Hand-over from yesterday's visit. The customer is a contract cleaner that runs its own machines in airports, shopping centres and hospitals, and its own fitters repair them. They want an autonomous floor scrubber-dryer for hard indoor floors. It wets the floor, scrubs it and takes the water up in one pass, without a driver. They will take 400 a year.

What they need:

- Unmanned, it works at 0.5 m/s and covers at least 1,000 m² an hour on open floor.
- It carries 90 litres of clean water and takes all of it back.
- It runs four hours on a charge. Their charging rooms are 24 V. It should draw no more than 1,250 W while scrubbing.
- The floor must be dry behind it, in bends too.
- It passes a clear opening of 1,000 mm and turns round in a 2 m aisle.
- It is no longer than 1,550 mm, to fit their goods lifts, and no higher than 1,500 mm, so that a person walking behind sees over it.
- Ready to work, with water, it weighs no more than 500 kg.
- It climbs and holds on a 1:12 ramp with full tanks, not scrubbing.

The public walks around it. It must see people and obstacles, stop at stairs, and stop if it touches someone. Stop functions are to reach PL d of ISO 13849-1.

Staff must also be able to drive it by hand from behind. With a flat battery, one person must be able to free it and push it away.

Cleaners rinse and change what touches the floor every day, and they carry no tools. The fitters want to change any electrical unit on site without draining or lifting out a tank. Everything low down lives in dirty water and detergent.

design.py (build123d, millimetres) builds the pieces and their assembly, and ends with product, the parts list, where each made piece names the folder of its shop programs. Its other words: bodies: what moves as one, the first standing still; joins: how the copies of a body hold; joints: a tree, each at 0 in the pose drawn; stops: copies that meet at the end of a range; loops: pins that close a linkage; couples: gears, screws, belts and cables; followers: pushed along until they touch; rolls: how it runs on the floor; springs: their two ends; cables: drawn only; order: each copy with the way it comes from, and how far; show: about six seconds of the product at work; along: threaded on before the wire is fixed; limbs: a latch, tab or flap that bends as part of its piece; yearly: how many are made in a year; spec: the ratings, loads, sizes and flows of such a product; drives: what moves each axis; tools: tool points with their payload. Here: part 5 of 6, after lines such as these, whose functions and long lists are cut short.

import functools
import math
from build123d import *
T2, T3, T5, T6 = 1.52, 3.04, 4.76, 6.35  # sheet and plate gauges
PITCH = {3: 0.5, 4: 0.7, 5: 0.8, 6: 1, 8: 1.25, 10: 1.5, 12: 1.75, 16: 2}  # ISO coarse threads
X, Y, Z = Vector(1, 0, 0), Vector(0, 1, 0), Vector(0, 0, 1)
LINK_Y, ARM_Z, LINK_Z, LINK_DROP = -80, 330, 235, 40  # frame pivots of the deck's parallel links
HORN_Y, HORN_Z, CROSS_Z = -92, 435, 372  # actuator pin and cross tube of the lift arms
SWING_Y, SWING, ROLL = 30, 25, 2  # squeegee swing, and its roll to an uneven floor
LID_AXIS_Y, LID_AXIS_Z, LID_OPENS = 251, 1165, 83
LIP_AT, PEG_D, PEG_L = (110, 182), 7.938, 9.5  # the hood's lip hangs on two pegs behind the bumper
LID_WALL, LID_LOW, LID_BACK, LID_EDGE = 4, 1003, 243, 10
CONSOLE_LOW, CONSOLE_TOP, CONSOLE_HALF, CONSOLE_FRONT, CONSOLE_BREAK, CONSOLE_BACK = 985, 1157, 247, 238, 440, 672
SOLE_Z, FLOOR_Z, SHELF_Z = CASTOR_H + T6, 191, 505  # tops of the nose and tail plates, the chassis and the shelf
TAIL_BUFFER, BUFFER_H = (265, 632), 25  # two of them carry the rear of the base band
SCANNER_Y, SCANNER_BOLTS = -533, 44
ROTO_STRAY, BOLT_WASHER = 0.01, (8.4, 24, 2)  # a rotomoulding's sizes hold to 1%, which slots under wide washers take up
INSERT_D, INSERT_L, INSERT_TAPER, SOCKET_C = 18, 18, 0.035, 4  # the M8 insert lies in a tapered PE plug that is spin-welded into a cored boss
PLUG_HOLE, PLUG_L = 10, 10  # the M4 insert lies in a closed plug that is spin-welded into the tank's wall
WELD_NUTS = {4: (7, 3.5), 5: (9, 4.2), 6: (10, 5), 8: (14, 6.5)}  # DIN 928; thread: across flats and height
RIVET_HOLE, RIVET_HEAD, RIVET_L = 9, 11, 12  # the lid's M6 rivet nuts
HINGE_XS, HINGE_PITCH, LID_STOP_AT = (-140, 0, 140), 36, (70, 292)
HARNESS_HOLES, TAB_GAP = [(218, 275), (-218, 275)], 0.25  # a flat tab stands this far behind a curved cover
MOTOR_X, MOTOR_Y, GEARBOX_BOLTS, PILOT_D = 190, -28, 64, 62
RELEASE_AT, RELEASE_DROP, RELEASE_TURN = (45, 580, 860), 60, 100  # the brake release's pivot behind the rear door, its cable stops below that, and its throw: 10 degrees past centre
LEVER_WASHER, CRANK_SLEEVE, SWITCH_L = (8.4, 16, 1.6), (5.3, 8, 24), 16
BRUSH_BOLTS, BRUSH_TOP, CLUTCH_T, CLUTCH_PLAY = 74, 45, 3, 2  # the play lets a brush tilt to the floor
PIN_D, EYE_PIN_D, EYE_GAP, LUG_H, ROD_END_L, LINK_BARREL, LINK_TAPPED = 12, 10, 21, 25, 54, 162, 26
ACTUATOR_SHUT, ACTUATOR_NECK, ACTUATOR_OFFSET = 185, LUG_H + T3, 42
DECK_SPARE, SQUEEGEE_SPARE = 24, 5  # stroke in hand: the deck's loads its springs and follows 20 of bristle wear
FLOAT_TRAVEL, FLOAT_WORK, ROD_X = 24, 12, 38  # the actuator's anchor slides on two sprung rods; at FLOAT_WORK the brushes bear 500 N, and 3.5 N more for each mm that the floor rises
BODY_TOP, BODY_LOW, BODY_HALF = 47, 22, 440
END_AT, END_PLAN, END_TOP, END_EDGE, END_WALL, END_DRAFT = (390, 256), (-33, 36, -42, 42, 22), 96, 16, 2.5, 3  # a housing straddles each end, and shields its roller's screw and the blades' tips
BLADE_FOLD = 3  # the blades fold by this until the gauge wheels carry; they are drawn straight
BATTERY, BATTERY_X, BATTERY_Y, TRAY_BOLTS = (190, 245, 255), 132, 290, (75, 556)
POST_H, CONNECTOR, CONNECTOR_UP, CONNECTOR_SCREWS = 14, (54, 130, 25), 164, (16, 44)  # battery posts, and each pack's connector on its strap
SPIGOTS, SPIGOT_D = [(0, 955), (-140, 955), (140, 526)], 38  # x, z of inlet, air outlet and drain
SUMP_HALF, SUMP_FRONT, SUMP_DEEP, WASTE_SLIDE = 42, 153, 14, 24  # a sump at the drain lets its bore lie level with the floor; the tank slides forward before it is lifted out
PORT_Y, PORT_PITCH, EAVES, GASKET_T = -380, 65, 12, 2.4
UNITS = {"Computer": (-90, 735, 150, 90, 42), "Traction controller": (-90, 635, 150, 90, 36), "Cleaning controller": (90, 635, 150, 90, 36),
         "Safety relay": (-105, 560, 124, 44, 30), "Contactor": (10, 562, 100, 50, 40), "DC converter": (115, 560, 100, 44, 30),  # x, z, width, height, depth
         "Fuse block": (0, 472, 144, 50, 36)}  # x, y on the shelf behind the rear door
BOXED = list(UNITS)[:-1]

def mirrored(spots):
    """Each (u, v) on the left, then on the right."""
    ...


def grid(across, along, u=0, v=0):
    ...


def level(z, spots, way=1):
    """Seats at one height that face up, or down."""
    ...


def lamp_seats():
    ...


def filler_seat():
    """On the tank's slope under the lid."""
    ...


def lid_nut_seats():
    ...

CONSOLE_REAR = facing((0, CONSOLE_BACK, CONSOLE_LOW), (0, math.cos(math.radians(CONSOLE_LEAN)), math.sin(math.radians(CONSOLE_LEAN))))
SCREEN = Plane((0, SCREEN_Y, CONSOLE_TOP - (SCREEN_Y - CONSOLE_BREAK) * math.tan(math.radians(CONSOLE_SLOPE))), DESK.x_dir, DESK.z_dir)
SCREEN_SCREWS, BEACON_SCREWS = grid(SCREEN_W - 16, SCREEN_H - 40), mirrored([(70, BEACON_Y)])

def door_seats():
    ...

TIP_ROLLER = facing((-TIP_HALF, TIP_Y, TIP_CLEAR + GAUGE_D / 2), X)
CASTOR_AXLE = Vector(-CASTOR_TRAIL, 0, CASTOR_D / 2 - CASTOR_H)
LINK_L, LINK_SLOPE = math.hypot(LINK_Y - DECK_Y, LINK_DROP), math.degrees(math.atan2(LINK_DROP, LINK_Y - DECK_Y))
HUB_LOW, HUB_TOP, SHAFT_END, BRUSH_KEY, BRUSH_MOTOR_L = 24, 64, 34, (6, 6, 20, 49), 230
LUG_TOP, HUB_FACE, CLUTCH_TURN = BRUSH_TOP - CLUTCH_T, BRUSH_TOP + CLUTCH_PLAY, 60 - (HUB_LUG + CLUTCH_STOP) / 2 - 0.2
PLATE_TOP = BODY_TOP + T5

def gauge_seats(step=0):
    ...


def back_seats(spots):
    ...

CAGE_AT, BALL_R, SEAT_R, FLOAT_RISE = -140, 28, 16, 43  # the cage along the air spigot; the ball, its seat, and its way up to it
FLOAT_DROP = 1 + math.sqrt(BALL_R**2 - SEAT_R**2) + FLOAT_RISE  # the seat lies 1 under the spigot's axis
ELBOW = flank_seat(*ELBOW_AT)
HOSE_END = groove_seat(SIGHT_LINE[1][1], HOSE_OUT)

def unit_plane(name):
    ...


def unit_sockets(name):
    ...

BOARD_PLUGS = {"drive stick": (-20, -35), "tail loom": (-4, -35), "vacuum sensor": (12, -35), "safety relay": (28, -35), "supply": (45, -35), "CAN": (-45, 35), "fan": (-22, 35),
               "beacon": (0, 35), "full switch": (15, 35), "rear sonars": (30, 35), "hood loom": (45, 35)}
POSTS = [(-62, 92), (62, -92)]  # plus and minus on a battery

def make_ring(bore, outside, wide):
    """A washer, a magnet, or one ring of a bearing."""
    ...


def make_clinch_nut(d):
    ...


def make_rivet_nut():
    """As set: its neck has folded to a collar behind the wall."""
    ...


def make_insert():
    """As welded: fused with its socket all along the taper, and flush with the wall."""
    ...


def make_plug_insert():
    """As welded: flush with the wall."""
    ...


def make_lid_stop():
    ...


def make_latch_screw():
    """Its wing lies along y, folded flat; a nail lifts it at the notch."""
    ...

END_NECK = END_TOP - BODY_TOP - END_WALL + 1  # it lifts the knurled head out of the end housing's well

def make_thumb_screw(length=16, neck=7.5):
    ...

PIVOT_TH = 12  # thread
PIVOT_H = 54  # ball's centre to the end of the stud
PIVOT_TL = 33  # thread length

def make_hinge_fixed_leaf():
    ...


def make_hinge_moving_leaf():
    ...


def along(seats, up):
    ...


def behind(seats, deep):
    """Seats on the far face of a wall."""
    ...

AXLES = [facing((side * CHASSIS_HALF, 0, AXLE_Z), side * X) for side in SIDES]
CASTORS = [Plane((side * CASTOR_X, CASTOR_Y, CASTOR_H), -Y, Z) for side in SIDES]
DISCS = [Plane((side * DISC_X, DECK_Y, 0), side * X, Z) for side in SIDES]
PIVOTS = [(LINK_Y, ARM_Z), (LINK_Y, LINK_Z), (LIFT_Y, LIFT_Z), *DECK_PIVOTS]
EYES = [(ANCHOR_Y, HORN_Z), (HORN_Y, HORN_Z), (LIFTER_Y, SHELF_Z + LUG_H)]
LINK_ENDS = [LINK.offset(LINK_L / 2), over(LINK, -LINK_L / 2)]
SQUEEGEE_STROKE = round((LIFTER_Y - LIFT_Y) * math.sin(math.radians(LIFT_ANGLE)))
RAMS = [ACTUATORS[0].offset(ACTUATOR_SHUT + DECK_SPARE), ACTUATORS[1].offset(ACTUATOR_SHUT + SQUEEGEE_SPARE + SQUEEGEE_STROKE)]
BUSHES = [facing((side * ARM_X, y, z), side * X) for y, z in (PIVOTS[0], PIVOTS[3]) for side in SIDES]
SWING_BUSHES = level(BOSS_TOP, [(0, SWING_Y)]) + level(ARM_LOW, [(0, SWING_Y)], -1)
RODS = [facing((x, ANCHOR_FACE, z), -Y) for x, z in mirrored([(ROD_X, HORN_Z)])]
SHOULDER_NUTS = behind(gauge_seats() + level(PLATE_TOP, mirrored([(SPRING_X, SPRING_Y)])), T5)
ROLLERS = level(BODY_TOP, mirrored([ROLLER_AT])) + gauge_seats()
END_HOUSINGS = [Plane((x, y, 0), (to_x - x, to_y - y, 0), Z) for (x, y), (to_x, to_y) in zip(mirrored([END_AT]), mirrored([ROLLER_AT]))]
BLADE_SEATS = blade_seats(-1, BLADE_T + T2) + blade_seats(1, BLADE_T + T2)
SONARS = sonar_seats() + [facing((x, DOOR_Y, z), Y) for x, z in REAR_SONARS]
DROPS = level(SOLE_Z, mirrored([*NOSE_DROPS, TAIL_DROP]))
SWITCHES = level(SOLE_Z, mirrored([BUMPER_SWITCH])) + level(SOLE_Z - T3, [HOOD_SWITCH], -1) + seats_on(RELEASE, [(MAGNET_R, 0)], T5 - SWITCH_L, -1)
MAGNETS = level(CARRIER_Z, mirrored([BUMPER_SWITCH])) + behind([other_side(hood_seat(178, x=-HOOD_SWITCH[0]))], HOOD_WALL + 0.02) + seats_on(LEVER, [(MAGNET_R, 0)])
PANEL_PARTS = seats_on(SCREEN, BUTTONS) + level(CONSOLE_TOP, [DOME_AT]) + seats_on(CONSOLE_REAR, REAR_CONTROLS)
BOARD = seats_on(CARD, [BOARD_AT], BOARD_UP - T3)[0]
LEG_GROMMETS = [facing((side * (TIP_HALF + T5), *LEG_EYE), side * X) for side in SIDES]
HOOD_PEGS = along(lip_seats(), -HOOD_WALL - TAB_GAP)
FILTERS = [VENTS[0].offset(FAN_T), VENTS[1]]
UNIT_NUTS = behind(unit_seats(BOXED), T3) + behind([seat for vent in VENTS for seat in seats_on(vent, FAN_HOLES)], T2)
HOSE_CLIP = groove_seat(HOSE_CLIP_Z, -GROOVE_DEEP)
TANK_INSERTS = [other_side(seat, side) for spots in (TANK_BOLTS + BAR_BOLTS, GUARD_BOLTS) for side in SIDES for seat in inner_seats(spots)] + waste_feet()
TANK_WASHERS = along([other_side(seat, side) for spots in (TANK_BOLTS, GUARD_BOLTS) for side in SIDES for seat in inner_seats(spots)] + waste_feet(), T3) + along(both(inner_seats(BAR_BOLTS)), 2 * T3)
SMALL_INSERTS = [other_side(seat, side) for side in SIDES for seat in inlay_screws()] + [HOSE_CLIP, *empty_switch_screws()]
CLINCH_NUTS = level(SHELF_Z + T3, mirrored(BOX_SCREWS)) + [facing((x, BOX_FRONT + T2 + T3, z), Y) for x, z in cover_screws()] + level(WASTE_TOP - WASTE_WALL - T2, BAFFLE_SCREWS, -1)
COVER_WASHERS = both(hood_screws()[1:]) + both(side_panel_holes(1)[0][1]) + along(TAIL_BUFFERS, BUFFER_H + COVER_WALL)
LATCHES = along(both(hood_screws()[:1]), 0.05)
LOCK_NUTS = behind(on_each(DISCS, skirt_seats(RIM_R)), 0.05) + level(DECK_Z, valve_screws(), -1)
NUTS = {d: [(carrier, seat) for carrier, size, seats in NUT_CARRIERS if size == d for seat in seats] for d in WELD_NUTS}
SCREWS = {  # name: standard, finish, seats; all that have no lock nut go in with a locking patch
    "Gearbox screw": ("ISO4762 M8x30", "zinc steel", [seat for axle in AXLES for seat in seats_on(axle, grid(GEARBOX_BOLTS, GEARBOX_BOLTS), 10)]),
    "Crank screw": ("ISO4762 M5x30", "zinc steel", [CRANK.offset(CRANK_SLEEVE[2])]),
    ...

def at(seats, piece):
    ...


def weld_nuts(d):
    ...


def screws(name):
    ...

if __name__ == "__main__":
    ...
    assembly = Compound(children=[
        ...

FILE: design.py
        *[Pos(x, LID_AXIS_Y, CONSOLE_TOP) * make_hinge_fixed_leaf() for x in HINGE_XS],  # Hinge fixed leaf
        *[Plane((x, LID_BACK, LID_AXIS_Z), X, Y).location * make_hinge_moving_leaf() for x in HINGE_XS],  # Hinge moving leaf
        *at(level(CONSOLE_TOP, mirrored([LID_STOP_AT])), make_lid_stop()),  # Lid stop
        *at(TANK_INSERTS, make_insert()),  # Insert M8
        *at(lid_nut_seats(), make_rivet_nut()),  # Rivet nut
        *at(SMALL_INSERTS, make_plug_insert()),  # Insert M4
        *at(CLINCH_NUTS, make_clinch_nut(5)),  # Clinch nut
        *at(UNIT_NUTS, make_clinch_nut(4)),  # Clinch nut M4
        *weld_nuts(4),  # Weld nut M4
        *weld_nuts(5),  # Weld nut M5
        *weld_nuts(6),  # Weld nut M6
        *weld_nuts(8),  # Weld nut M8
        *screws("Gearbox screw"),  # Gearbox screw
        *screws("Crank screw"),  # Crank screw
        *screws("Stop screw"),  # Stop screw
        *screws("Castor screw"),  # Castor screw
        *screws("Brush motor screw"),  # Brush motor screw
        *screws("Hub screw"),  # Hub screw
        *screws("Skirt screw"),  # Skirt screw
        *screws("Valve screw"),  # Valve screw
        *at(BLADE_SEATS, make_thumb_screw(12)),  # Blade screw
        *at(along(END_HOUSINGS, BODY_TOP + END_WALL), make_thumb_screw(10, END_NECK)),  # End screw
        *screws("Empty switch screw"),  # Empty switch screw
        *screws("Elbow screw"),  # Elbow screw
        *screws("Peg screw"),  # Peg screw
        *screws("Bobbin screw"),  # Bobbin screw
        *screws("Tail bobbin screw"),  # Tail bobbin screw
        *screws("Buffer screw"),  # Buffer screw
        *screws("Rail screw"),  # Rail screw
        *screws("Tray screw"),  # Tray screw
        *screws("Strap screw"),  # Strap screw
        *screws("Connector screw"),  # Connector screw
        *at(TANK_WASHERS, make_ring(*BOLT_WASHER)),  # Tank washer
        *screws("Tank screw"),  # Tank screw
        *screws("Handlebar screw"),  # Handlebar screw
        *screws("Baffle screw"),  # Baffle screw
        *screws("Plumbing screw"),  # Plumbing screw
        *screws("Drain clip screw"),  # Drain clip screw
        *screws("Sight clip screw"),  # Sight clip screw
        *screws("Inlay screw"),  # Inlay screw
        *screws("Unit screw"),  # Unit screw

        *screws("Fuse block screw"),  # Fuse block screw
        *screws("Fan screw"),  # Fan screw
        *screws("Filter screw"),  # Filter screw
        *screws("Board screw"),  # Board screw
        *screws("Box screw"),  # Box screw
        *screws("Scanner screw"),  # Scanner screw
        *at(COVER_WASHERS, make_ring(6.4, 18, 1.6)),  # Cover washer
        *at(LATCHES, make_latch_screw()),  # Latch screw
        *screws("Hood screw"),  # Hood screw
        *screws("Bumper screw"),  # Bumper screw
        *screws("Panel screw"),  # Panel screw
        *screws("Flap screw"),  # Flap screw
        *screws("Sill screw"),  # Sill screw
        *screws("Screen screw"),  # Screen screw
        *screws("Beacon screw"),  # Beacon screw
        *screws("Console screw"),  # Console screw
        *screws("Hinge screw"),  # Hinge screw
        *at(door_seats(), make_thumb_screw()),  # Door screw
    ])


# ---------------------------------------------------------------- product
ORANGE, GREY, FRAME_PAINT = "#e8861c plastic", "#3c3f42 plastic", "#2a2c2e paint"
STEEL, STAINLESS, SHEET_AL, BAR_AL = "structural steel S355", "stainless steel 304", "aluminium 5052-H32", "aluminium 6061-T6"
MADE = [  # material, finish, pieces
    ("ABS", ORANGE, ["Hood", "Side panel left", "Side panel right"]),
    ("ABS", GREY, ["Front bumper", "Base band", "Console", "Rear door"]),
    ("ABS", "#26282b plastic", ["Flank inlay"]),
    ("HDPE", ORANGE, ["Solution tank left", "Solution tank right"]),
    ("HDPE", GREY, ["Lid", "Corner guard left", "Corner guard right"]),
    ("HDPE", "#77797c plastic", ["Recovery tank", "Tank spigot"]),
    ("rubber", "#343637 rubber", ["Side flap", "Deck skirt"]),
    ("rubber NR", "#8c8d80 rubber", ["Front blade", "Rear blade"]),
    ("foam", "black foam", ["Box gasket"]),
    (STEEL, FRAME_PAINT, ["Chassis", "Side frame", "Shelf", "Nose plate", "Roller leg", "Tail plate", "Top plate", "Link cheek", "Hanger", "Actuator lug", "Hood pad", "Hood stay", "Panel post", "Sill rail", "Bumper carrier", "Handlebar",
                          "Handlebar plate", "Battery tray", "Battery strap", "Lift arm", "Cross tube", "Lift horn", "Anchor plate", "Squeegee arm", "Swing boss", "Squeegee carrier", "Nose beam", "Hood peg", "Release bracket", "Sheath stop"]),
    (STAINLESS, "stainless steel", ["Skirt band", "Front band", "Rear band", "Debris basket", "Foam baffle"]),
    ("stainless spring steel 301", "stainless steel", ["Centring spring", "Deck spring"]),
    ("stainless steel 420", "stainless steel", ["Link pin", "Actuator pin"]),
    ("stainless steel 303", "stainless steel", ["Axle", "Bearing spacer", "Link spacer", "Link barrel", "Spring rod"]),
    (SHEET_AL, "aluminium", ["Deck plate", "Deck tower", "Deck rim", "Electronics box", "Box cover", "Release lever"]),
    (BAR_AL, "aluminium", ["Bearing housing", "Brush hub"]),
    ("aluminium A356", "aluminium", ["Squeegee body"]),
    ("acetal (POM)", "#a9aba0 plastic", ["Gauge wheel", "Tip roller"]),
    ("acetal (POM)", "black plastic", ["End roller"]),
    ("PP", "#a9aba0 plastic", ["End housing"]),
    ("rubber EPDM", "yellow rubber", ["Filler cap"]),
    ("FR4", "green", ["IO board"]),
]


def thread(male, d, spots, z0, z1, pitch=None):
    return [{"male": male, "d": d, "pitch": pitch or PITCH[d], "from": [x, y, z0], "to": [x, y, z1]} for x, y in spots]


def bought(name, material, finish, grams, threads=(), **more):
    return {"bought": name, "material": material, "finish": finish, "grams": grams, **({"threads": threads} if threads else {}), **more}


def lock_nut(d, threaded, grams):
    return bought(f"low nylon-insert lock nut DIN 985 M{d}, A2", STAINLESS, "stainless steel", grams, thread(False, d, AXIS, 0, threaded))


AXIS = [(0, 0)]
DRIVE = "DC gear motor 24 V 300 W, back-drivable bevel-helical 35:1 with hollow shaft, 24 V spring brake 1 N m with hand release, and encoder"
BRUSH_DRIVE = "DC gear motor 24 V 400 W, helical, 220 rpm"
ACTUATOR = "electric linear actuator 24 V 60 W, 2200 N, 7 mm/s, stroke 75, self-locking, with end switches and Hall feedback"
CASTOR = "swivel castor, top plate 100 x 85, 125 x 37 polyurethane, 200 kg"
WHEEL, BRUSH = "drive wheel 250 x 60, non-marking polyurethane on an aluminium hub, bore 25 with keyway", "disc brush 355, polypropylene, with three-lug clutch plate"
HINGE, BEACON, FLOAT = "friction hinge 60 x 60, 5 N m, four countersunk M6 holes at 36", "blue LED beacon lamp 12 V 3 W", "float shut-off with cage, side outlet and hose clip, for 38 mm pipe"
ANTENNA, REED = "WiFi and cellular dome antenna 164, on its side mount with M22 stud", "magnetic reed switch M12x1, two contacts, 12 V 1 A"
PIVOT = "rod end M12, male, right-hand, bore 12, 19 kN"
M22 = thread(True, 22, AXIS, 0, -22, 1.5)
BOUGHT = {
    "Battery": bought("AGM traction battery block 6 V 245 Ah, 245 x 190 x 275", "lead", "#55585c plastic", 32000, thread(False, 8, POSTS, BATTERY[2] + POST_H, BATTERY[2])),
    "Terminal fuse": bought("battery terminal fuse 160 A with M8 bolt and insulating cap", "PA6", "red plastic", 40, thread(True, 8, AXIS, 0, -12)),
    "Battery connector": bought("mated pair of two-pole battery connectors 175 A", "PC", "grey plastic", 260),
    "Bearing inner ring": {"bought": "BEARING 6205"},
    "Bearing outer ring": {"bought": "BEARING 6205"},
    "Bore circlip": bought("bore circlip DIN 472 52 x 2, groove 55 x 2.15", "spring steel", "blackened steel", 8.8, flexible=True),
    "Shaft circlip": bought("shaft circlip DIN 471 25 x 1.2, groove 23.9 x 1.3", "spring steel", "blackened steel", 1.8, flexible=True),
    "Shaft seal": bought("rotary shaft seal 35 x 52 x 7, type AS, nbr", "rubber", "black rubber", 18),
    "Gearbox key": bought("parallel key DIN6885 A 6 x 6 x 32, steel C45", "steel C45", "bright steel", 8.6),
    "Wheel key": bought("parallel key DIN6885 A 8 x 7 x 25, steel C45", "steel C45", "bright steel", 10.2),
    "Brush key": bought("parallel key DIN6885 A 6 x 6 x 20, steel C45", "steel C45", "bright steel", 5.3),
    "Wheel hub": bought(WHEEL, "aluminium", "aluminium", 1600),
    "Tyre": bought(WHEEL, "polyurethane rubber", "#6d6f6a rubber", 1200),
    "Wheel washer": bought("thick washer DIN 6340 M16, 45 x 6", "zinc steel", "zinc steel", 64),
    "Wheel nut": lock_nut(16, 10.5, 36),
    **{f"Drive gearbox {side}": bought(DRIVE, "aluminium", "#8d9094 paint", 2600, thread(False, 8, grid(GEARBOX_BOLTS, GEARBOX_BOLTS), -T5, -T5 - 20)) for side in ("left", "right")},
    "Drive output": bought(DRIVE, "steel", "bright steel", 450),
    "Drive motor": bought(DRIVE, "steel", "black paint", 3300),
    "Drive brake": bought(DRIVE, "steel", "zinc steel", 700),
    "Drive encoder": bought(DRIVE, "PA6", "black plastic", 60),
    "Lever screw": bought("shoulder screw 8 x 10, M6, ISO 7379, A2", STAINLESS, "stainless steel", 11, thread(True, 6, AXIS, -2.6, -11)),
    "Lever washer": {"bought": "ISO7089 M8"},
    "Crank sleeve": bought("spacer sleeve 5.3 x 8 x 24", "brass", "brass", 5.8),
    "Cable adjuster": bought("Bowden cable adjuster M6 with lock nut, for a 5 mm sheath", "brass", "brass", 7, thread(True, 6, AXIS, 0, -12)),
    "Castor plate": bought(CASTOR, "zinc steel", "zinc steel", 304),
    "Castor fork": bought(CASTOR, "zinc steel", "zinc steel", 430),
    "Castor wheel": bought(CASTOR, "rubber", "grey", 358),
    "Brush gearmotor": bought(BRUSH_DRIVE, "steel", "black paint", 6500, thread(False, 8, grid(BRUSH_BOLTS, BRUSH_BOLTS), 0, 18)),
    "Brush shaft": bought(BRUSH_DRIVE, "steel", "bright steel", 250, thread(False, 8, AXIS, SHAFT_END, SHAFT_END + 19)),
    "Hub washer": bought("thick washer DIN 6340 M8, 23 x 4", "zinc steel", "zinc steel", 11),
    "Magnet": {"bought": "MAGNET 12x4"},
    "Brush back": bought(BRUSH, "PP", "#b9bbb8 plastic", 1100),
    "Brush ring": bought(BRUSH, "steel", "zinc steel", 130),
    "Bristles": bought(BRUSH, "PP", "white plastic", 450),
    "Rod bush": bought("flanged plain bush 12 x 14 x 7, flange 20, plastic", "filled pa6 with solid lubricant", "dark grey plastic", 0.7),
    "Rod nut": lock_nut(8, 6, 5),
    "Bobbin": bought("rubber buffer mount 20 x 20 M6, two tapped holes", "rubber on steel plates", "black rubber", 17, thread(False, 6, AXIS, 0, 6) + thread(False, 6, AXIS, 20, 14)),
    "Tail buffer": bought("rubber buffer mount 20 x 25 M6, two tapped holes", "rubber on steel plates", "black rubber", 19, thread(False, 6, AXIS, 0, 6) + thread(False, 6, AXIS, BUFFER_H, BUFFER_H - 6)),
    "Safety edge": bought("self-adhesive safety edge 24 x 22, 1 m, four-wire, with end caps and lead", "rubber EPDM", "#343637 rubber", 380, flexible=True),
    "Lid stop": bought("rubber stop buffer 20 x 20, stud M6 x 12", "rubber on steel plates", "black rubber", 14, thread(True, 6, AXIS, 0, -12)),
    "Bush": bought("flanged plain bush 12 x 14 x 9, flange 20, plastic", "filled pa6 with solid lubricant", "dark grey plastic", 0.8),
    "Swing bush": bought("flanged plain bush 16 x 18 x 12, flange 24, plastic", "filled pa6 with solid lubricant", "dark grey plastic", 1.3),
    "Deck nut": {"bought": "ISO7040 M5", "finish": "stainless steel"},
    "Link clip": {"bought": "DIN6799 9"},
    "Actuator clip": {"bought": "DIN6799 8"},
    "Rod end": bought("maintenance-free male rod end ISO 12240-4 K, 12 mm, M12", "zinc steel", "zinc steel", 85, thread(True, 12, AXIS, -21, -ROD_END_L)),
    "Rod end nut": {"bought": "ISO4035 M12"},
    "Pivot eye": bought(PIVOT, "zinc steel", "zinc steel", 59, thread(True, PIVOT_TH, AXIS, PIVOT_TL - PIVOT_H, -PIVOT_H)),
    "Pivot ball": bought(PIVOT, "bearing steel", "chrome", 26),
    "Tilt nut": {"bought": "ISO4035 M12"},
    "Tip screw": bought("shoulder screw 8 x 90, M6, ISO 7379, A2", STAINLESS, "stainless steel", 43, thread(True, 6, AXIS, -2.6, -11)),
    "Tip washer": {"bought": "ISO7089 M6", "finish": "stainless steel"},
    "Actuator case": bought(ACTUATOR, "aluminium", "#9a9da1 paint", 950),
    "Actuator rod": bought(ACTUATOR, STAINLESS, "stainless steel", 200),
    "Swing screw": bought("shoulder screw 16 x 40, M12, ISO 7379, A2", STAINLESS, "stainless steel", 108, thread(True, 12, AXIS, -4, -18)),
    "Swing nut": lock_nut(12, 8, 17),
    "Roller screw": bought("shoulder screw 8 x 16, M6, ISO 7379, A2", STAINLESS, "stainless steel", 13.5, thread(True, 6, AXIS, -2.6, -11)),
    "Spring post": bought("shoulder screw 8 x 30, M6, ISO 7379, A2", STAINLESS, "stainless steel", 19, thread(True, 6, AXIS, -2.6, -11)),
    "Shoulder screw nut": lock_nut(6, 4, 2.4),
    "Suction ring": {"bought": "ORING 35x2.5"},
    "Star knob": bought("star knob 40, M8x16 stud, DIN 6336", "pa6, glass-filled", "black plastic", 29, thread(True, 8, AXIS, 0, -16)),
    "Suction elbow": bought("flanged hose elbow 38 mm, 90 degrees, with moulded-on face seal", "PP", "black plastic", 55),
    "Float cage": bought(FLOAT, "PP", "black plastic", 135),
    "Float ball": bought(FLOAT, "PP", "white plastic", 18),
    "Breather": bought("spin-weld tank breather for a 16 mm hole, with splash membrane", "HDPE", "black plastic", 3),
    "Tank fitting": bought("spin-weld tank fitting for a 16 mm hole, barb 10", "HDPE", "black plastic", 7),
    "Level switch": bought("optical level switch 12 V, push-in for a 12 mm grommet", "PC", "black plastic", 12),
    "Empty switch": bought("capacitive level sensor 12 V, for plastic walls to 8 mm, with two screw holes at 40", "PC", "black plastic", 15),
    "Sensor grommet": bought("sealing grommet for a 16 mm hole in a 7 mm wall, bore 12", "rubber EPDM", "black rubber", 2.3, flexible=True),
    "Vacuum sensor": bought("gauge pressure sensor 0 to -25 kPa, 5 V, analogue, push-in for a 12 mm grommet", "PA6", "black plastic", 10),
    "Lid seal": bought("extruded lip seal profile, EPDM 50 Shore A, for a 9 mm groove, 1.2 m, joined to a ring", "rubber EPDM", "black rubber", 165, flexible=True),
    "Sealing washer": bought("bonded sealing washer M5, 14 x 2", "rubber EPDM on stainless steel", "black rubber", 1.2),
    "Tap": bought("shut-off tap with two inlets, one of them an elbow, barbs 10, on a foot", "PP", "black plastic", 90),
    "Strainer": bought("line strainer 80 mesh with bowl, barbs 10, on a foot", "PP", "#c9ced2 plastic", 120),
    "Pump": bought("diaphragm pump 24 V 20 W, 3 L/min, barbs 10, on a foot", "PP", "black plastic", 620),
    "Flow meter": bought("turbine flow sensor 12 V, 0.1 to 3 L/min, barbs 10, on a foot", "PP", "white plastic", 80),
    "Solution valve": bought("solenoid water valve 24 V 8 W with two outlets, barbs 10", "PA6", "black plastic", 190),
    "Nozzle": bought("elbow hose barb fitting M10x1, hose 10 mm, brass", "brass", "brass", 45, thread(True, 10, AXIS, 0, -8, 1)),
    "Vacuum motor": bought("three-stage tangential bypass vacuum motor 24 V 500 W, 145 mm, 33 L/s", "steel", "zinc steel", 2900),
    "Muffler": bought("push-on exhaust muffler with foam filter and hose clip, 45 mm", "PP", "black plastic", 140),
    "Drain clip": bought("pipe clip 46", "PA6", "black plastic", 9),
    "Drain cuff": bought("drain hose cuff with cap, 38 mm", "TPE", "black rubber", 70),
    "Sight elbow": bought("bulkhead hose elbow M16x1.5, barbs 10 and 14", "PA6", "black plastic", 20, thread(True, 16, AXIS, 0, -16, 1.5)),
    "Sight hose": bought("sight and drain hose 14 x 20, 1 m", "TPE", "#3a1c14 rubber", 180, flexible=True),
    "Sight clip": bought("pipe clip 20", "PA6", "black plastic", 3),
    "Sight cap": bought("hose plug 14 with grip and float vent", "PP", "#e2571e plastic", 18),
    "Cover washer": bought("wide washer ISO 7093 M6, 18 x 1.6, A2", STAINLESS, "stainless steel", 2.8),
    "Tank washer": bought("wide washer ISO 7093 M8, 24 x 2", "zinc steel", "zinc steel", 6.2),
    "Latch screw": bought("fold-flat wing screw M6x16, wing 45 x 15", "zinc die-cast", "#8e2014 paint", 18, thread(True, 6, AXIS, 0, -16)),
    "Door screw": bought("knurled thumb screw DIN 464 M5x16", "steel", "blackened steel", 16, thread(True, 5, AXIS, 0, -16)),
    "Blade screw": bought("knurled thumb screw DIN 464 M5x12, A2", STAINLESS, "stainless steel", 16, thread(True, 5, AXIS, 0, -12)),
    "End screw": bought("knurled thumb screw M5x10 with a neck of 47.5 mm, turned to order, A2", STAINLESS, "stainless steel", 41, thread(True, 5, AXIS, 0, -10)),
    "Loom connector": bought("mated pair of sealed six-pole in-line connectors IP67, in a self-adhesive holder", "PA6", "grey plastic", 28),
    "Box fan": bought("axial fan 80 x 80 x 25, 12 V 2.2 W, 64 m3/h", "pbt, glass-filled", "black plastic", 74),
    "Fan filter": bought("louvred fan filter 80 x 80 with a washable mat", "ABS", "black plastic", 22),
    "Hose grommet": bought("open grommet for a 54 mm hole in 3 mm sheet, bore 47", "rubber", "black rubber", 10, flexible=True),
    "Loom grommet": bought("open grommet for a 10 mm hole in 5 mm plate, bore 6", "rubber", "black rubber", 1, flexible=True),
    "Cable grommet": bought("open grommet for a 44 mm hole in 3 mm sheet, bore 39", "rubber", "black rubber", 5, flexible=True),
    **{name: bought(sold, "aluminium", finish, grams) for name, sold, finish, grams in [
        ("Computer", "fanless navigation computer 12 V 25 W with gyro, tilt sensor, CAN, WiFi and modem", "#4a4f57 paint", 750),
        ("Traction controller", "two-channel DC motor controller 24 V 2 x 40 A with brake outputs, encoder inputs and repeaters, and hardware enable", "#2f5aa0 paint", 600),
        ("Cleaning controller", "scrubber controller 24 V: brushes 2 x 35 A, vacuum 30 A, two actuators, pump and valve", "#2f5aa0 paint", 600),
        ("Safety relay", "configurable safety relay 12 V 3 W, PL d: ten two-channel inputs with test pulses, speed monitor for two encoders, monitored reset and two force-guided outputs 6 A", "yellow plastic", 260),
        ("Contactor", "DC contactor 24 V 200 A, 12 V 6 W coil, with mirror contact and precharge", "black plastic", 520),
        ("Fuse block", "fuse block with minus bar: main fuse 150 A, charger fuse 30 A, logic fuse 7.5 A", "red plastic", 320),
        ("DC converter", "DC converter 24 V to 12 V 100 W with on-input", "aluminium", 260)]},
    "Standoff": {"bought": "STANDOFF M3x8"},
    "Sonar": bought("sealed ultrasonic sensor 36 mm, 12 V 0.2 W, bus type", "ABS", "black plastic", 24),
    "Scanner": bought("safety laser scanner 270 degrees with two self-testing outputs (OSSD) for its protective field, 12 V 4 W, 60 x 60 x 94", "PC", "black plastic", 230, thread(False, 4, grid(SCANNER_BOLTS, SCANNER_BOLTS - 12), 0, 10)),
    "Drop sensor": bought("infrared floor sensor M16x1.5, 12 V, two outputs, closed while it sees the floor", "PA6", "black plastic", 18, thread(True, 16, AXIS, 0, -17, 1.5)),
    "Thin nut M16": {"bought": "ISO4035 M16x1.5"},
    "Bumper switch": bought("Hall position switch M12x1, 12 V, two outputs, closed at rest, taught to open at 2 mm of shift", "PA6", "black plastic", 10, thread(True, 12, AXIS, 0, -16, 1)),
    **{name: bought(REED, "PA6", "black plastic", 10, thread(True, 12, AXIS, 0, -SWITCH_L, 1)) for name in ("Hood switch", "Release switch")},
    "Switch nut": {"bought": "ISO4035 M12x1"},
    "Indicator lamp": bought("LED marker lamp 12 V 1.5 W, 104 x 24, with locating pegs and adhesive gasket", "PC", "#fff8dc plastic", 25),
    "Screen": bought("touch screen 10 inch, 12 V 8 W, panel mount", "PC", "black plastic", 650, thread(False, 4, SCREEN_SCREWS, 0, 8)),
    "Stop button": bought("compact mushroom emergency stop switch, M22 barrel, two NC contacts 3 A", "PA6", "red plastic", 55, M22),
    "Key switch": bought("compact key switch, M22 barrel, 3 A", "zinc", "chrome", 60, M22),
    "Start button": bought("push button 22 mm, momentary, flush, 1 NO", "PA6", "green plastic", 30, M22),
    "Drive stick": bought("two-axis thumb stick 5 V, spring-centred, with two hold-to-run contacts, M22 barrel", "PA6", "black plastic", 40, M22),
    "Antenna foot": bought(ANTENNA, "PA6", "#1c1f22 plastic", 240, M22),
    "Antenna dome": bought(ANTENNA, "ASA", "white plastic", 330),
    "Charging socket": bought("panel charging socket 22 mm, 24 V 25 A, with pilot contact", "PA6", "black plastic", 35, M22),
    "Panel nut": bought("fixing ring M22 x 1.5", "PA6", "grey plastic", 4, thread(False, 22, AXIS, 0, 6, 1.5)),
    "Beacon base": bought(BEACON, "ABS", "#1c1f2a plastic", 220, thread(False, 5, [(x, 0) for x, _ in BEACON_SCREWS], 0, 12)),
    "Beacon lens": bought(BEACON, "PC", "#2a55d4 plastic", 130),
    "Hinge fixed leaf": bought(HINGE, "zinc die-cast", "black paint", 125),
    "Hinge moving leaf": bought(HINGE, "zinc die-cast", "black paint", 83),
    "Insert M8": bought("closed tapered spin-weld plug for rotomouldings, 18 x 18, with moulded-in brass thread M8", "HDPE", "black plastic", 9, thread(False, 8, AXIS, 0, 1.5 - INSERT_L)),
    "Insert M4": bought("closed spin-weld plug for a 10 mm hole, with moulded-in brass thread M4", "HDPE", "black plastic", 1.5, thread(False, 4, AXIS, 0, 1.5 - PLUG_L)),
    **{f"Weld nut M{d}": bought(f"square weld nut DIN 928 M{d}", "steel", FRAME_PAINT, round(across * across * high / 165, 1), thread(False, d, AXIS, 0, high)) for d, (across, high) in WELD_NUTS.items()},
    "Rivet nut": bought("blind rivet nut M6, countersunk head, wall 1.5 to 4.5, steel", "zinc steel", "zinc steel", 4, thread(False, 6, AXIS, -5, -RIVET_L), set=True),
    "Clinch nut": {"bought": "CLINCH M5"},
    "Clinch nut M4": {"bought": "CLINCH M4"},
    **{name: {"bought": standard, "finish": finish} for name, (standard, finish, _) in SCREWS.items()},
}


def some(name, *numbers):
    return [f"{name}-{number}" for number in numbers]


def count(name, last, first=1):
    return some(name, *range(first, last + 1))


def each(names, number):
    return [f"{name}-{number}" for name in names]


def joined(how, others, one):
    return [[other, one, how] for other in others]


def put(copies, way=None, travel=0):
    return {"put": copies if isinstance(copies, list) else [copies], **({"from": list(way), "travel": travel} if way else {})}


def led(copies, *moves):
    return {"put": copies if isinstance(copies, list) else [copies], "path": [list(move) for move in moves]}


def seated(name, seats, travel, *numbers):
    """Each copy goes in square to its seat."""
    return [put(f"{name}-{k}", seats[k - 1].z_dir, travel) for k in numbers or range(1, len(seats) + 1)]


def screwed(name, *numbers):
    return seated(name, SCREWS[name][2], int(SCREWS[name][0].rpartition("x")[2]) + 2, *numbers)


def nutted(*carriers):
    return [put(f"Weld nut M{d}-{k}", seat.z_dir, 10) for d in NUTS for k, (carrier, seat) in enumerate(NUTS[d], 1) if carrier in carriers]


def group(name, *steps):
    return {"group": name, "steps": list(steps)}


def span(first, last):
    return range(first, last + 1)


def joint(name, kind, on, spot, axis, moves=None, **more):
    return {"name": name, "type": kind, "on": on, "moves": moves or name, "at": list(spot), "axis": list(axis), **more}


HANDS = [(1, "left", X), (2, "right", -X)]
DECK_STROKE = round(math.dist(EYES[0], tuple(Vector(HORN_Y - LINK_Y, HORN_Z - ARM_Z).rotate(Axis.Z, -2 * LINK_SLOPE) + Vector(LINK_Y, ARM_Z))[:2]) - ACTUATOR_SHUT - DECK_SPARE)

bodies = {
    "frame": [],  # with the bumper, which gives by BUMPER_TRAVEL on its bobbins and trips its switches
    **{f"{hand} wheel": each(["Axle", "Bearing spacer", "Shaft circlip", "Gearbox key", "Wheel key", "Wheel hub", "Tyre", "Wheel washer", "Wheel nut", "Drive output"], k) + some("Bearing inner ring", 2 * k - 1, 2 * k) for k, hand, _ in HANDS},
    **{f"{hand} castor": some("Castor fork", k) for k, hand, _ in HANDS},
    **{f"{hand} castor wheel": some("Castor wheel", k) for k, hand, _ in HANDS},
    "brake release": ["Release lever-1", "Crank sleeve-1", "Crank screw-1", "Magnet-4"],
    "lift arms": count("Lift arm", 2) + count("Lift horn", 2) + count("Bush", 4) + ["Cross tube-1", "Actuator pin-2", "Actuator clip-2"],
    "angle link": ["Link barrel-1", *count("Rod end", 2), *count("Rod end nut", 2)],
    "deck anchor": ["Anchor plate-1", *some("Actuator lug", 3, 4), *count("Spring rod", 2), *count("Rod nut", 2), "Actuator pin-1", "Actuator clip-1"],
    "deck actuator": ["Actuator case-1"],
    "deck ram": ["Actuator rod-1"],
    "deck": ["Deck plate-1", "Solution valve-1", *[copy for name in ("Deck tower", "Deck rim", "Deck skirt", "Skirt band", "Brush gearmotor", "Nozzle", "Valve screw") for copy in count(name, 2)],
             *count("Skirt screw", 14), *count("Deck nut", 16), *count("Brush motor screw", 8), *some("Link pin", 4, 5), *count("Link clip", 10, 7), *some("Link spacer", 3, 4)],
    **{f"{hand} brush": each(["Brush shaft", "Brush key", "Brush hub", "Hub washer", "Hub screw", "Brush back", "Brush ring", "Bristles"], k) for k, hand, _ in HANDS},
    "squeegee ram": ["Actuator rod-2"],
    "squeegee pivot": ["Pivot ball-1"],
    "squeegee arm": ["Squeegee arm-1", "Swing boss-1", "Pivot eye-1", *count("Tilt nut", 2), *count("Swing bush", 2), *count("Centring spring", 2)],
    "squeegee": [*each(["Squeegee carrier", "Squeegee body", "Front blade", "Rear blade", "Front band", "Rear band", "Swing screw", "Swing nut", "Suction elbow", "Suction ring", "Peg screw"], 1), "Bobbin-8",
                 *count("Blade screw", 12), *count("Roller screw", 4), *count("Spring post", 2), *count("Shoulder screw nut", 4), *count("Star knob", 2), *count("Elbow screw", 2), *count("End housing", 2), *count("End screw", 2)],
    **{f"{hand} end roller": some("End roller", k) for k, hand, _ in HANDS},
    **{f"{hand} gauge wheel": some("Gauge wheel", k) for k, hand, _ in HANDS},
    "anti-tip roller": ["Tip roller-1"],
    "float": ["Float ball-1"],
    "lid": ["Lid-1", *count("Rivet nut", 6), *count("Hinge moving leaf", 3), *count("Hinge screw", 6)],
}

joints = [
    *[joint(f"{hand} wheel", "hinge", "frame", AXLES[k - 1].origin, X) for k, hand, _ in HANDS],
    *[joint(f"{hand} castor", "hinge", "frame", CASTORS[k - 1].origin, Z) for k, hand, _ in HANDS],
    *[joint(f"{hand} castor wheel", "hinge", f"{hand} castor", CASTORS[k - 1].from_local_coords(CASTOR_AXLE), X) for k, hand, _ in HANDS],
    joint("anti-tip roller", "hinge", "frame", TIP_ROLLER.origin, X),
    joint("brake release", "hinge", "frame", RELEASE_AT, Y, range=[0, RELEASE_TURN]),  # the brakes' springs draw it onto either stop
    joint("deck float", "slide", "frame", RODS[0].origin, Y, "deck anchor", range=[0, FLOAT_TRAVEL]),
    joint("deck actuator", "hinge", "deck anchor", (0, *EYES[0]), X),
    joint("deck lift", "slide", "deck actuator", (0, *EYES[1]), Y, "deck ram", range=[2 - DECK_SPARE, DECK_STROKE], after={"deck float": 0}),  # the anchor is on its stop before the deck leaves the floor
    joint("lift arms", "hinge", "frame", (0, *PIVOTS[0]), -X),
    joint("deck", "hinge", "lift arms", (0, *PIVOTS[3]), X),
    joint("angle link", "hinge", "frame", (0, *PIVOTS[1]), -X),
    *[joint(f"{hand} brush", "hinge", "deck", DISCS[k - 1].origin, Z * -out.X) for k, hand, out in HANDS],
    joint("squeegee lift", "slide", "frame", RAMS[1].origin, Z, "squeegee ram", range=[-BLADE_FOLD, SQUEEGEE_STROKE]),
    joint("squeegee arm", "hinge", "frame", (0, *PIVOTS[2]), X, "squeegee pivot"),
    joint("squeegee roll", "hinge", "squeegee pivot", (0, *PIVOTS[2]), Y, "squeegee arm", range=[-ROLL, ROLL], after={"squeegee lift": SQUEEGEE_STROKE // 2}, holds_by="load"),  # the floor sets it; fully lifted, the squeegee hangs level on its wire, with its ends in the band's arches
    joint("squeegee swing", "hinge", "squeegee arm", (0, SWING_Y, PLATE_TOP), Z, "squeegee", range=[-SWING, SWING]),
    *[joint(f"{hand} end roller", "hinge", "squeegee", ROLLERS[k - 1].origin, Z) for k, hand, _ in HANDS],
    *[joint(f"{hand} gauge wheel", "hinge", "squeegee", ROLLERS[k + 1].origin, X) for k, hand, _ in HANDS],
    joint("float", "slide", "frame", back_seats(SPIGOTS)[1].from_local_coords((0, -FLOAT_DROP, CAGE_AT)), Z, range=[0, FLOAT_RISE], holds_by="load"),
    joint("lid", "hinge", "frame", (0, LID_AXIS_Y, LID_AXIS_Z), -X, range=[0, LID_OPENS], holds_by=["Hinge fixed leaf-2", "Hinge moving leaf-2"]),  # all three hinges hold it
]

joins = [
    # MIG fillet and stitch welds
    *joined("weld", [*count("Side frame", 2), *count("Link cheek", 2), "Tail plate-1"], "Chassis-1"),
    *joined("weld", [*count("Link cheek", 2), *count("Actuator lug", 2), *count("Sheath stop", 2)], "Shelf-1"),
    *[weld for k in (1, 2) for weld in joined("weld", ["Shelf-1", "Nose plate-1", "Nose beam-1", "Top plate-1", f"Hood stay-{k}", *some("Panel post", k, k + 2)], f"Side frame-{k}")],
    *joined("weld", count("Link cheek", 2), "Hanger-1"), *joined("weld", ["Nose beam-1", *count("Roller leg", 2), *count("Hood peg", 2)], "Nose plate-1"), *joined("weld", count("Roller leg", 2), "Nose beam-1"),
    *[[f"Hood pad-{k}", f"Hood stay-{k}", "weld"] for k in (1, 2)],
    *joined("weld", count("Handlebar plate", 2), "Handlebar-1"),
    *joined("weld", count("Lift arm", 2) + count("Lift horn", 2), "Cross tube-1"),
    *joined("weld", some("Actuator lug", 3, 4), "Anchor plate-1"),
    *joined("weld", count("Deck tower", 2) + count("Deck rim", 2), "Deck plate-1"),
    ["Swing boss-1", "Squeegee arm-1", "weld"], ["Release bracket-1", "Top plate-1", "weld"],
    *[[f"Weld nut M{d}-{k}", carrier, "weld"] for d in NUTS for k, (carrier, _) in enumerate(NUTS[d], 1)],  # projection welds
    *joined("weld", count("Tank spigot", 3), "Recovery tank-1"),  # spin welds
    *joined("weld", count("Tank fitting", 2) + some("Insert M4", 1, 2, 5, 6, 7) + ["Tank spigot-4"], "Solution tank left-1"),
    *joined("weld", ["Tank fitting-3", "Tank spigot-5", "Breather-1", *some("Insert M4", 3, 4)], "Solution tank right-1"),  # spin welds
    *[join for k in (1, 2) for join in (
        *joined("press", some("Bearing outer ring", 2 * k - 1, 2 * k) + some("Shaft seal", k), f"Bearing housing-{k}"), *joined("press", some("Bearing inner ring", 2 * k - 1, 2 * k), f"Axle-{k}"),
        *joined("press", some("Bush", k, k + 2), f"Lift arm-{k}"), [f"Brush ring-{k}", f"Brush hub-{k}", "rests"],
        *joined("rests", some("Battery", 2 * k - 1, 2 * k), f"Battery tray-{k}"))],  # the strap holds them down
    *joined("press", count("Swing bush", 2), "Swing boss-1"), *joined("press", count("Rod bush", 2), "Hanger-1"),
    *joined("glue", count("Sonar", 13) + ["Magnet-3"], "Hood-1"), *joined("glue", count("Sonar", 16, 14), "Rear door-1"),
    *joined("glue", count("Indicator lamp", 2), "Hood-1"),
    *joined("glue", count("Magnet", 2), "Bumper carrier-1"), ["Magnet-4", "Release lever-1", "glue"], ["Safety edge-1", "Base band-1", "glue"],
    *joined("glue", [*count("Box gasket", 2), "Loom connector-1"], "Box cover-1"), ["Loom connector-2", "Shelf-1", "glue"],  # self-adhesive
    # the M8 plugs are spun into their sockets
    *joined("weld", count("Insert M8", 7), "Solution tank left-1"), *joined("weld", count("Insert M8", 14, 8), "Solution tank right-1"),
    *joined("weld", some("Insert M8", 15, 16), "Corner guard left-1"), *joined("weld", some("Insert M8", 17, 18), "Corner guard right-1"),
    *joined("weld", count("Insert M8", 22, 19), "Recovery tank-1"), *joined("stake", count("Rivet nut", 6), "Lid-1"),
    ["Filler cap-1", "Solution tank left-1", "press"], *joined("snap", count("Sensor grommet", 2), "Recovery tank-1"),
    ["Level switch-1", "Sensor grommet-1", "press"], ["Vacuum sensor-1", "Sensor grommet-2", "press"],
    ["Float cage-1", "Tank spigot-2", "press"], ["Muffler-1", "Vacuum motor-1", "press"],  # each is pushed on and then drawn tight by its own hose clip
    ["Lid seal-1", "Recovery tank-1", "press"], ["Debris basket-1", "Recovery tank-1", "rests"], ["Drain cuff-1", "Drain clip-1", "clamp"],
    *joined("snap", ["Hose grommet-1", *some("Cable grommet", 6, 7)], "Shelf-1"), *joined("snap", count("Cable grommet", 5), "Electronics box-1"),
    *[[f"Loom grommet-{k}", f"Roller leg-{k}", "snap"] for k in (1, 2)],
    ["Sight hose-1", "Sight elbow-1", "press"], ["Sight cap-1", "Sight hose-1", "press"], ["Sight hose-1", "Sight clip-1", "clamp"],
    *joined("press", count("Clinch nut", 8) + count("Clinch nut M4", 18) + count("Standoff", 4), "Electronics box-1"), *joined("press", count("Clinch nut M4", 26, 19), "Box cover-1"), *joined("press", some("Clinch nut", 9, 10), "Foam baffle-1"),
]


def pinned(k):
    return [put(f"Link pin-{k}", X, 345 if k < 3 else 170), put(some("Link clip", 2 * k - 1, 2 * k), -Y, 20)]


def eye_pinned(k):
    return [put(f"Actuator pin-{k}", X, 38), put(f"Actuator clip-{k}", -Y, 18)]


def wheel_drive(k, hand, out):
    rings = lambda n: [f"Bearing outer ring-{n}", f"Bearing inner ring-{n}"]
    key = AXLES[k - 1].x_dir
    return [put([f"Drive gearbox {hand}-1", *each(["Drive output", "Drive motor", "Drive brake", "Drive encoder"], k)], -Z, 360),
            group(f"{hand} axle", put(f"Bearing housing-{k}"), put(rings(2 * k - 1), out, 62), put(f"Bearing spacer-{k}", out, 46), put(rings(2 * k), out, 30), put(f"Bore circlip-{k}", out, 14),
                  put(f"Shaft seal-{k}", out, 10), put(f"Axle-{k}", out, 125), put(f"Shaft circlip-{k}", -out, 65), put(f"Gearbox key-{k}", key, 8), put(f"Wheel key-{k}", key, 8)),
            put(f"@{hand} axle", out, 70), *screwed("Gearbox screw", *span(4 * k - 3, 4 * k)),
            put(each(["Wheel hub", "Tyre"], k), out, 105), put(f"Wheel washer-{k}", out, 28), put(f"Wheel nut-{k}", out, 25),
            put(each(["Castor plate", "Castor fork", "Castor wheel"], k), -Z, 20), *screwed("Castor screw", *span(4 * k - 3, 4 * k))]


def disc_drive(k, hand, out):
    return [put(f"Deck skirt-{k}", out, 370), put(f"Skirt band-{k}", out, 370), *screwed("Skirt screw", *span(7 * k - 6, 7 * k)), *seated("Deck nut", LOCK_NUTS, 10, *span(7 * k - 6, 7 * k)), put(f"Nozzle-{k}", Z, 12),
            put(each(["Brush gearmotor", "Brush shaft"], k), Z, 45), *screwed("Brush motor screw", *span(4 * k - 3, 4 * k)), put(f"Brush key-{k}", out, 8),
            put(f"Brush hub-{k}", -Z, 35), put(f"Hub washer-{k}", -Z, 12), *screwed("Hub screw", k)]


def tank_screws(*numbers):
    return [*seated("Tank washer", TANK_WASHERS, 5, *numbers), *screwed("Tank screw", *numbers)]


def flank(k, hand, out):
    left = k == 1
    return [group(f"{hand} tank", put(f"Solution tank {hand}-1"), put(count("Insert M8", 7 * k, 7 * k - 6), -out, 20), *seated("Insert M4", SMALL_INSERTS, 12, 2 * k - 1, 2 * k, *[5, 6, 7] * left),
                  put(count("Tank fitting", 2) if left else ["Tank fitting-3"], -Y, 12), *[put("Empty switch-1", -Y, 10), *screwed("Empty switch screw")] * left, put("Filler cap-1" if left else "Breather-1", filler_seat().z_dir, 14), put(f"Tank spigot-{3 + k}", -out, 35),
                  put(f"Flank inlay-{k}", SMALL_INSERTS[2 * k - 1].z_dir, 14), *screwed("Inlay screw", 2 * k - 1, 2 * k)),
            put(f"@{hand} tank", out, 170), *tank_screws(*span(5 * k - 4, 5 * k)),
            group(f"{hand} guard", put(f"Corner guard {hand}-1"), put(some("Insert M8", 13 + 2 * k, 14 + 2 * k), -out, 20)), put(f"@{hand} guard", out, 170), *tank_screws(9 + 2 * k, 10 + 2 * k)]


def battery_pack(k, hand, _):
    return [group(f"{hand} pack", put(f"Battery tray-{k}"), *nutted(f"Battery tray-{k}"), put(f"Battery-{2 * k - 1}", Z, 45), put(f"Battery-{2 * k}", Z, 275),
                  group(f"{hand} strap", put(f"Battery strap-{k}"), *nutted(f"Battery strap-{k}"), put(f"Battery connector-{k}", Y, 10), *screwed("Connector screw", 2 * k - 1, 2 * k)),
                  put(f"@{hand} strap", Z, 265), *screwed("Strap screw", 2 * k - 1, 2 * k), put(f"Terminal fuse-{k}", Z, 14)),
            put(f"@{hand} pack", Y, 560), *screwed("Tray screw", 2 * k - 1, 2 * k)]


def for_both(steps):
    return [step for hand in HANDS for step in steps(*hand)]


order = [
    put("Chassis-1"), put(count("Link cheek", 2), -Y, 130), put("Hanger-1", -Z, 110), put("Shelf-1", Z, 20), put(count("Actuator lug", 2), Z, 10), put(count("Sheath stop", 2), -Z, 10), put("Tail plate-1", -Z, 20),
    *for_both(lambda k, hand, out: [put(f"Side frame-{k}", out, 30), put(some("Panel post", k, k + 2), out, 10), put(f"Hood stay-{k}", out, 10), put(f"Hood pad-{k}", out, 10)]),
    put("Nose plate-1", -Z, 60), put("Nose beam-1", Z, 110), put(count("Roller leg", 2), Z, 120), *seated("Hood peg", HOOD_PEGS, 10), put("Top plate-1", Z, 130), put("Release bracket-1", -Z, 10), *nutted("Chassis-1", "Shelf-1", "Tail plate-1", "Side frame-2", "Top plate-1", *count("Hood pad", 2)),
    put(["Hose grommet-1", *some("Cable grommet", 6, 7)], Z, 10), *seated("Loom grommet", LEG_GROMMETS, 10),
    put(count("Rod bush", 2), Y, 10), *for_both(lambda k, hand, out: [group(f"{hand} rod", put(f"Spring rod-{k}"), put(f"Deck spring-{k}", Y, 110)), put(f"@{hand} rod", -Y, 50)]),  # each spring is held short by a clamp until the nuts are on
    group("anchor", put("Anchor plate-1"), put(some("Actuator lug", 3, 4), Y, 10)), led("@anchor", 20 * Y, -110 * Z), put(count("Rod nut", 2), Y, 14), put(["Actuator case-1", "Actuator rod-1"], -Z, 60), *eye_pinned(1),
    group("deck", put("Deck plate-1"), put(count("Deck tower", 2), Z, 10), put("Deck rim-1", -Z, 10), put("Deck rim-2", -Z, 35),
          group("lift arms", put("Cross tube-1"), put("Lift horn-1", X, 65), put("Lift horn-2", -X, 65), put("Lift arm-1", X, 10), put("Lift arm-2", -X, 10), *seated("Bush", BUSHES, 12, 1, 2, 3, 4)),
          group("angle link", put("Link barrel-1"), *for_both(lambda k, hand, out: [group(f"rod end {k}", put(f"Rod end-{k}"), put(f"Rod end nut-{k}", -LINK_ENDS[k - 1].z_dir, 30)), put(f"@rod end {k}", LINK_ENDS[k - 1].z_dir, 25)])),
          put("Solution valve-1", Z, 10), *screwed("Valve screw"), put(some("Deck nut", 15, 16), -Z, 10), put("@lift arms", Z, 50), *pinned(4), put(some("Link spacer", 3, 4), -Y, 80), put("@angle link", Y, 90), *pinned(5), *for_both(disc_drive)),
    put("@deck", -Z, 420), *pinned(1), led(count("Link spacer", 2), 300 * Y, 60 * Z, 450 * Y), *pinned(2), *eye_pinned(2),
    group("squeegee arm", put("Squeegee arm-1"), put("Swing boss-1", Z, 10), *seated("Swing bush", SWING_BUSHES, 14),
          group("pivot", put(["Pivot eye-1", "Pivot ball-1"]), put("Tilt nut-1", -Z, 25)), put("@pivot", Z, 20), put("Tilt nut-2", -Z, 14), put("Link spacer-5", X, 70), put("Link spacer-6", -X, 70),
          group("carrier", put("Squeegee carrier-1"), put("Bobbin-8", Z, 10), *screwed("Peg screw"), put(count("Spring post", 2), Z, 14), put("Suction elbow-1", Z, 10), *screwed("Elbow screw"),
                *seated("Gauge wheel", gauge_seats(), 10), *seated("Roller screw", ROLLERS, 30, 3, 4), *seated("Shoulder screw nut", SHOULDER_NUTS, 10, *span(1, 4))),
          put("@carrier", -Z, 40), put("Swing screw-1", Z, 62), put("Swing nut-1", -Z, 16), put(count("Centring spring", 2), Z, 30)),
    put("@squeegee arm", -Z, 80), *pinned(3), led(["Actuator case-2", "Actuator rod-2"], -45 * Z, 450 * Y), *eye_pinned(3),
    put(each(["Tap", "Strainer", "Pump", "Flow meter"], 1), -X, 200), *screwed("Plumbing screw"),  # the hoses between them are pushed on at the bench, and they go on as one line
    *for_both(wheel_drive), *for_both(lambda k, hand, out: [group(f"{hand} rail", put(f"Sill rail-{k}"), *nutted(f"Sill rail-{k}")), put(f"@{hand} rail", out, 70), *screwed("Rail screw", k, k + 2)]),
    put("Scanner-1", Z, 10), *screwed("Scanner screw"), *seated("Drop sensor", DROPS, 20), put(count("Thin nut M16", 6), -Z, 16), *seated("Bumper switch", SWITCHES[:2], 18), put("Hood switch-1", -Z, 18), put(count("Switch nut", 2), -Z, 15), put("Switch nut-3", Z, 15),
    put(count("Tail buffer", 2), Z, 10), *screwed("Tail bobbin screw"), put("Tip roller-1", -Z, 45), put("Tip screw-1", X, 100), put("Tip washer-1", -X, 13), put("Shoulder screw nut-5", -X, 12),

    group("bumper carrier", put("Bumper carrier-1"), *nutted("Bumper carrier-1"), put(count("Bobbin", 4) + count("Magnet", 2), Z, 10), *screwed("Bobbin screw", 1, 2, 3, 4)), led("@bumper carrier", -30 * Z, -60 * Y), *screwed("Bobbin screw", 8, 9, 10, 11),
    *screwed("Stop screw"), put(count("Cable adjuster", 2), -Z, 14), put(some("Cable adjuster", 3, 4), -Y, 14), group("release switch", put("Release switch-1"), put("Switch nut-4", Y, 14)), put("@release switch", -Y, 10),
    group("release lever", put("Release lever-1"), put("Magnet-4", -Y, 10), put("Crank sleeve-1", Y, 10), *screwed("Crank screw")),
    put("Lever washer-1", Y, 10), put("@release lever", Y, 10), put("Lever washer-2", Y, 20), put("Lever screw-1", Y, 24), put("Shoulder screw nut-6", -Y, 10),
    put("Drain clip-1", -X, 10), *screwed("Drain clip screw"),
    *for_both(flank), group("handlebar", put("Handlebar-1"), put("Handlebar plate-1", X, 10), put("Handlebar plate-2", -X, 10)), put("@handlebar", Y, 100), *seated("Tank washer", TANK_WASHERS, 5, *span(19, 22)), *screwed("Handlebar screw"),
    group("recovery tank", put("Recovery tank-1"), put(count("Insert M8", 22, 19), -Z, 20), put(count("Tank spigot", 3), Y, 35), put(count("Sensor grommet", 2), Y, 14), put(["Level switch-1", "Vacuum sensor-1"], Y, 24),
          led(["Float cage-1", "Float ball-1"], -278 * Y, 60 * X, 230 * Z), group("baffle", put("Foam baffle-1"), put(some("Clinch nut", 9, 10), -Z, 5)), led("@baffle", -8 * Z, -258 * Y, 200 * Z), put(count("Sealing washer", 2), Z, 5), *screwed("Baffle screw"),
          put("Lid seal-1", Z, 10), put("Debris basket-1", Z, 140)),
    led("@recovery tank", -WASTE_SLIDE * Y, 520 * Z), *seated("Tank washer", TANK_WASHERS, 35, *span(15, 18)), *seated("Tank screw", TANK_WASHERS, 35, *span(15, 18)),
    group("vacuum", put("Vacuum motor-1"), put("Muffler-1", Y, 30), put(count("Bobbin", 7, 5), -Z, 10), *screwed("Bobbin screw", 12, 13, 14)), led("@vacuum", 45 * Z, 420 * Y), *screwed("Bobbin screw", 5, 6, 7), put("Drain cuff-1", -X, 50),
    put(["Fuse block-1", "Loom connector-2"], Z, 10), *screwed("Fuse block screw"),
    group("electronics", put("Electronics box-1"), *seated("Clinch nut", CLINCH_NUTS, 5, *span(1, 8)), put(count("Clinch nut M4", 18) + count("Standoff", 4), Y, 10), put(count("Cable grommet", 5), Z, 10)),
    led("@electronics", 5 * Z, -150 * Y), *screwed("Box screw", 1, 2, 3, 4), put(each(BOXED, 1), -Y, 110), *screwed("Unit screw"), put("IO board-1", -Y, 110), *screwed("Board screw"),
    group("cover", put("Box cover-1"), *seated("Clinch nut M4", UNIT_NUTS, 5, *span(19, 26)), put("Box gasket-1", -X, 10), put("Box gasket-2", X, 10), put("Loom connector-1", Z, 10),
          put("Box fan-1", -X, 10), *seated("Fan filter", FILTERS, 10), *screwed("Fan screw"), *screwed("Filter screw")),
    put("@cover", -Y, 115), *screwed("Box screw", 5, 6, 7, 8),
    group("left panel", put("Side panel left-1"), put("Sight elbow-1", ELBOW.z_dir, 40), put("Thin nut M16-7", -ELBOW.z_dir, 36)), put("@left panel", X, 80), put("Side panel right-1", -X, 60),
    *seated("Cover washer", COVER_WASHERS, 5, *span(3, 6)), *screwed("Panel screw"),
    put("Front bumper-1", -Y, 520), *screwed("Bumper screw"),
    # with the lid open and its four outside screws out, the hood is drawn off its pegs and lifted out of the bumper
    group("hood", put("Hood-1"), *seated("Sonar", SONARS, 60, *span(1, 13)), *seated("Indicator lamp", lamp_seats(), 14), *seated("Magnet", MAGNETS, 10, 3)),
    led("@hood", -(PEG_L + 1.5) * Y, 135 * Z, -650 * Y), *seated("Cover washer", COVER_WASHERS, 5, 1, 2), *seated("Latch screw", LATCHES, 18), *screwed("Hood screw"),
    put("Sight clip-1", HOSE_CLIP.z_dir, 10), *screwed("Sight clip screw"), group("sight hose", put("Sight hose-1"), put("Sight cap-1", HOSE_END.y_dir, 15)), led("@sight hose", -18 * ELBOW.y_dir, 60 * X),
    group("base band", put("Base band-1"), put("Safety edge-1", Y, 130)), put("@base band", Y, 840), *seated("Cover washer", COVER_WASHERS, 5, 7, 8), *screwed("Buffer screw"), *screwed("Sill screw"),
    *for_both(lambda k, hand, out: [put(f"Side flap-{k}", out, 10), *screwed("Flap screw", 2 * k - 1, 2 * k)]),
    group("console", put("Console-1"), put(each(["Screen", "Stop button", "Key switch", "Start button"], 1), SCREEN.z_dir, 60), put(["Antenna foot-1", "Antenna dome-1"], Z, 40), put(each(["Charging socket", "Drive stick"], 1), CONSOLE_REAR.z_dir, 40), put(["Beacon base-1", "Beacon lens-1"], Z, 10),
          *seated("Panel nut", behind(PANEL_PARTS, 0), 55), *screwed("Screen screw"), *screwed("Beacon screw")),
    put("@console", Z, 200), *screwed("Console screw"), put(count("Lid stop", 2), Z, 14),
    group("lid", put("Lid-1"), put(count("Rivet nut", 6), Y, 16), *[put(each(["Hinge fixed leaf", "Hinge moving leaf"], k), Y, 10) for k in (1, 2, 3)], *screwed("Hinge screw", *span(1, 6))),
    put("@lid", Z, 250), *screwed("Hinge screw", *span(7, 12)),
    *for_both(battery_pack),
    group("door", put("Rear door-1"), put(count("Sonar", 16, 14), Y, 38)), put("@door", Y, 130), *seated("Door screw", door_seats(), 18),
    group("squeegee", put("Squeegee body-1"), put("Front blade-1", -Y, 20), put("Front band-1", -Y, 20), put("Rear blade-1", Y, 20), put("Rear band-1", Y, 20), *seated("Blade screw", BLADE_SEATS, 14),
          put(count("End roller", 2), Z, 10), put(count("Roller screw", 2), Z, 30), put(count("End housing", 2), Z, 50), *seated("End screw", END_HOUSINGS, 60), put("Suction ring-1", Z, 10), put(count("Star knob", 2), Z, 20)),
    led("@squeegee", 50 * Y, -90 * Z),  # it slides into the carrier's slots from behind, with its knobs on
    *[{**put(each(["Brush back", "Brush ring", "Bristles"], k), -Z, 50), "turn": {"at": list(DISCS[k - 1].origin), "axis": [0, 0, 1], "angle": -out.X * CLUTCH_TURN}} for k, _, out in HANDS],
]


def cable(d, finish, corners, ends_on="frame", starts_on="frame", carried=1, bend=3.3):
    """A run through corners, each rounded to bend diameters; its last points, as many as carried, move with the body that it ends on."""
    spots = [Vector(corner) for corner in corners]
    ways = [(b - a).normalized() for a, b in zip(spots, spots[1:])]
    through = [(spots[0], ways[0])]
    for spot, come, go in zip(spots[1:], ways, ways[1:]):
        back = bend * d * math.tan(math.radians(come.get_angle(go)) / 2)
        through += [(spot - come * back, come), (spot + go * back, go)] * (back > 0.1)
    through.append((spots[-1], ways[-1]))
    return {"d": d, "finish": f"{finish} rubber", "through": [[ends_on if k >= len(through) - carried else starts_on, list(spot), list(way)] for k, (spot, way) in enumerate(through)]}


def terminal(name, k):
    return unit_plane(name).from_local_coords((*unit_sockets(name)[k], UNITS[name][4] - 3))


def plug(name):
    """A plug of the IO board."""
    return BOARD.from_local_coords((*BOARD_PLUGS[name], 1.6))


def guard(name):
    """A socket of the safety relay."""
    return terminal("Safety relay", GUARD_SOCKETS.index(name))


def across(a, b, y, *via):
    """From socket to socket in the box, in the plane y."""
    return [a, *[(x, y, z) for x, z in ((a.X, a.Z), *via, (b.X, b.Z))], b]


def from_box(start, port, u, v, z):
    """From a socket down through a port (-2 to 2), u and v off its middle, to the height z."""
    x, y = port * PORT_PITCH + u, PORT_Y + v
    return [start, (start.X, y, start.Z), (x, y, SHELF_Z + 24), (x, y, z)]


def to_harness(start, side, k, z):
    """Strand k of the bundle that leaves by an outer port, runs back under the shelf and rises through a harness hole to the height z."""
    u, v = 8 * (k % 3 - 1), 9 * (k // 3 - 1)
    x, y = side * HARNESS_HOLES[0][0] + u, HARNESS_HOLES[0][1] - v
    return [*from_box(start, 2 * side, u, v, LANE_Z + v), (x, PORT_Y + 50, LANE_Z + v), (x, y, LANE_Z + v), (x, y, z)]


def from_fuses(k, x, z):
    """From a terminal of the fuse block down through the shelf, and forward in the lane x, z between the batteries and the cheeks."""
    start = terminal("Fuse block", k)
    return [start, start + 44 * Z, start + (0, -84, 44), (start.X, start.Y - 84, z), (x, 250, z), (x, PORT_Y + 80, z)]


def into(seat, deep, lead=17):
    """The last two corners of a run that ends in the back of what sits on seat."""
    return [seat.offset(-deep - lead).origin, seat.offset(-deep).origin]


def to_console(start, side, k, seat, deep):
    """Up through the top plate's opening."""
    last = into(seat, deep, 30)
    return [*to_harness(start, side, k, 900), (side * (150 + 4 * k), 380, 945), (side * (150 + 4 * k), 380, 1030), *last]
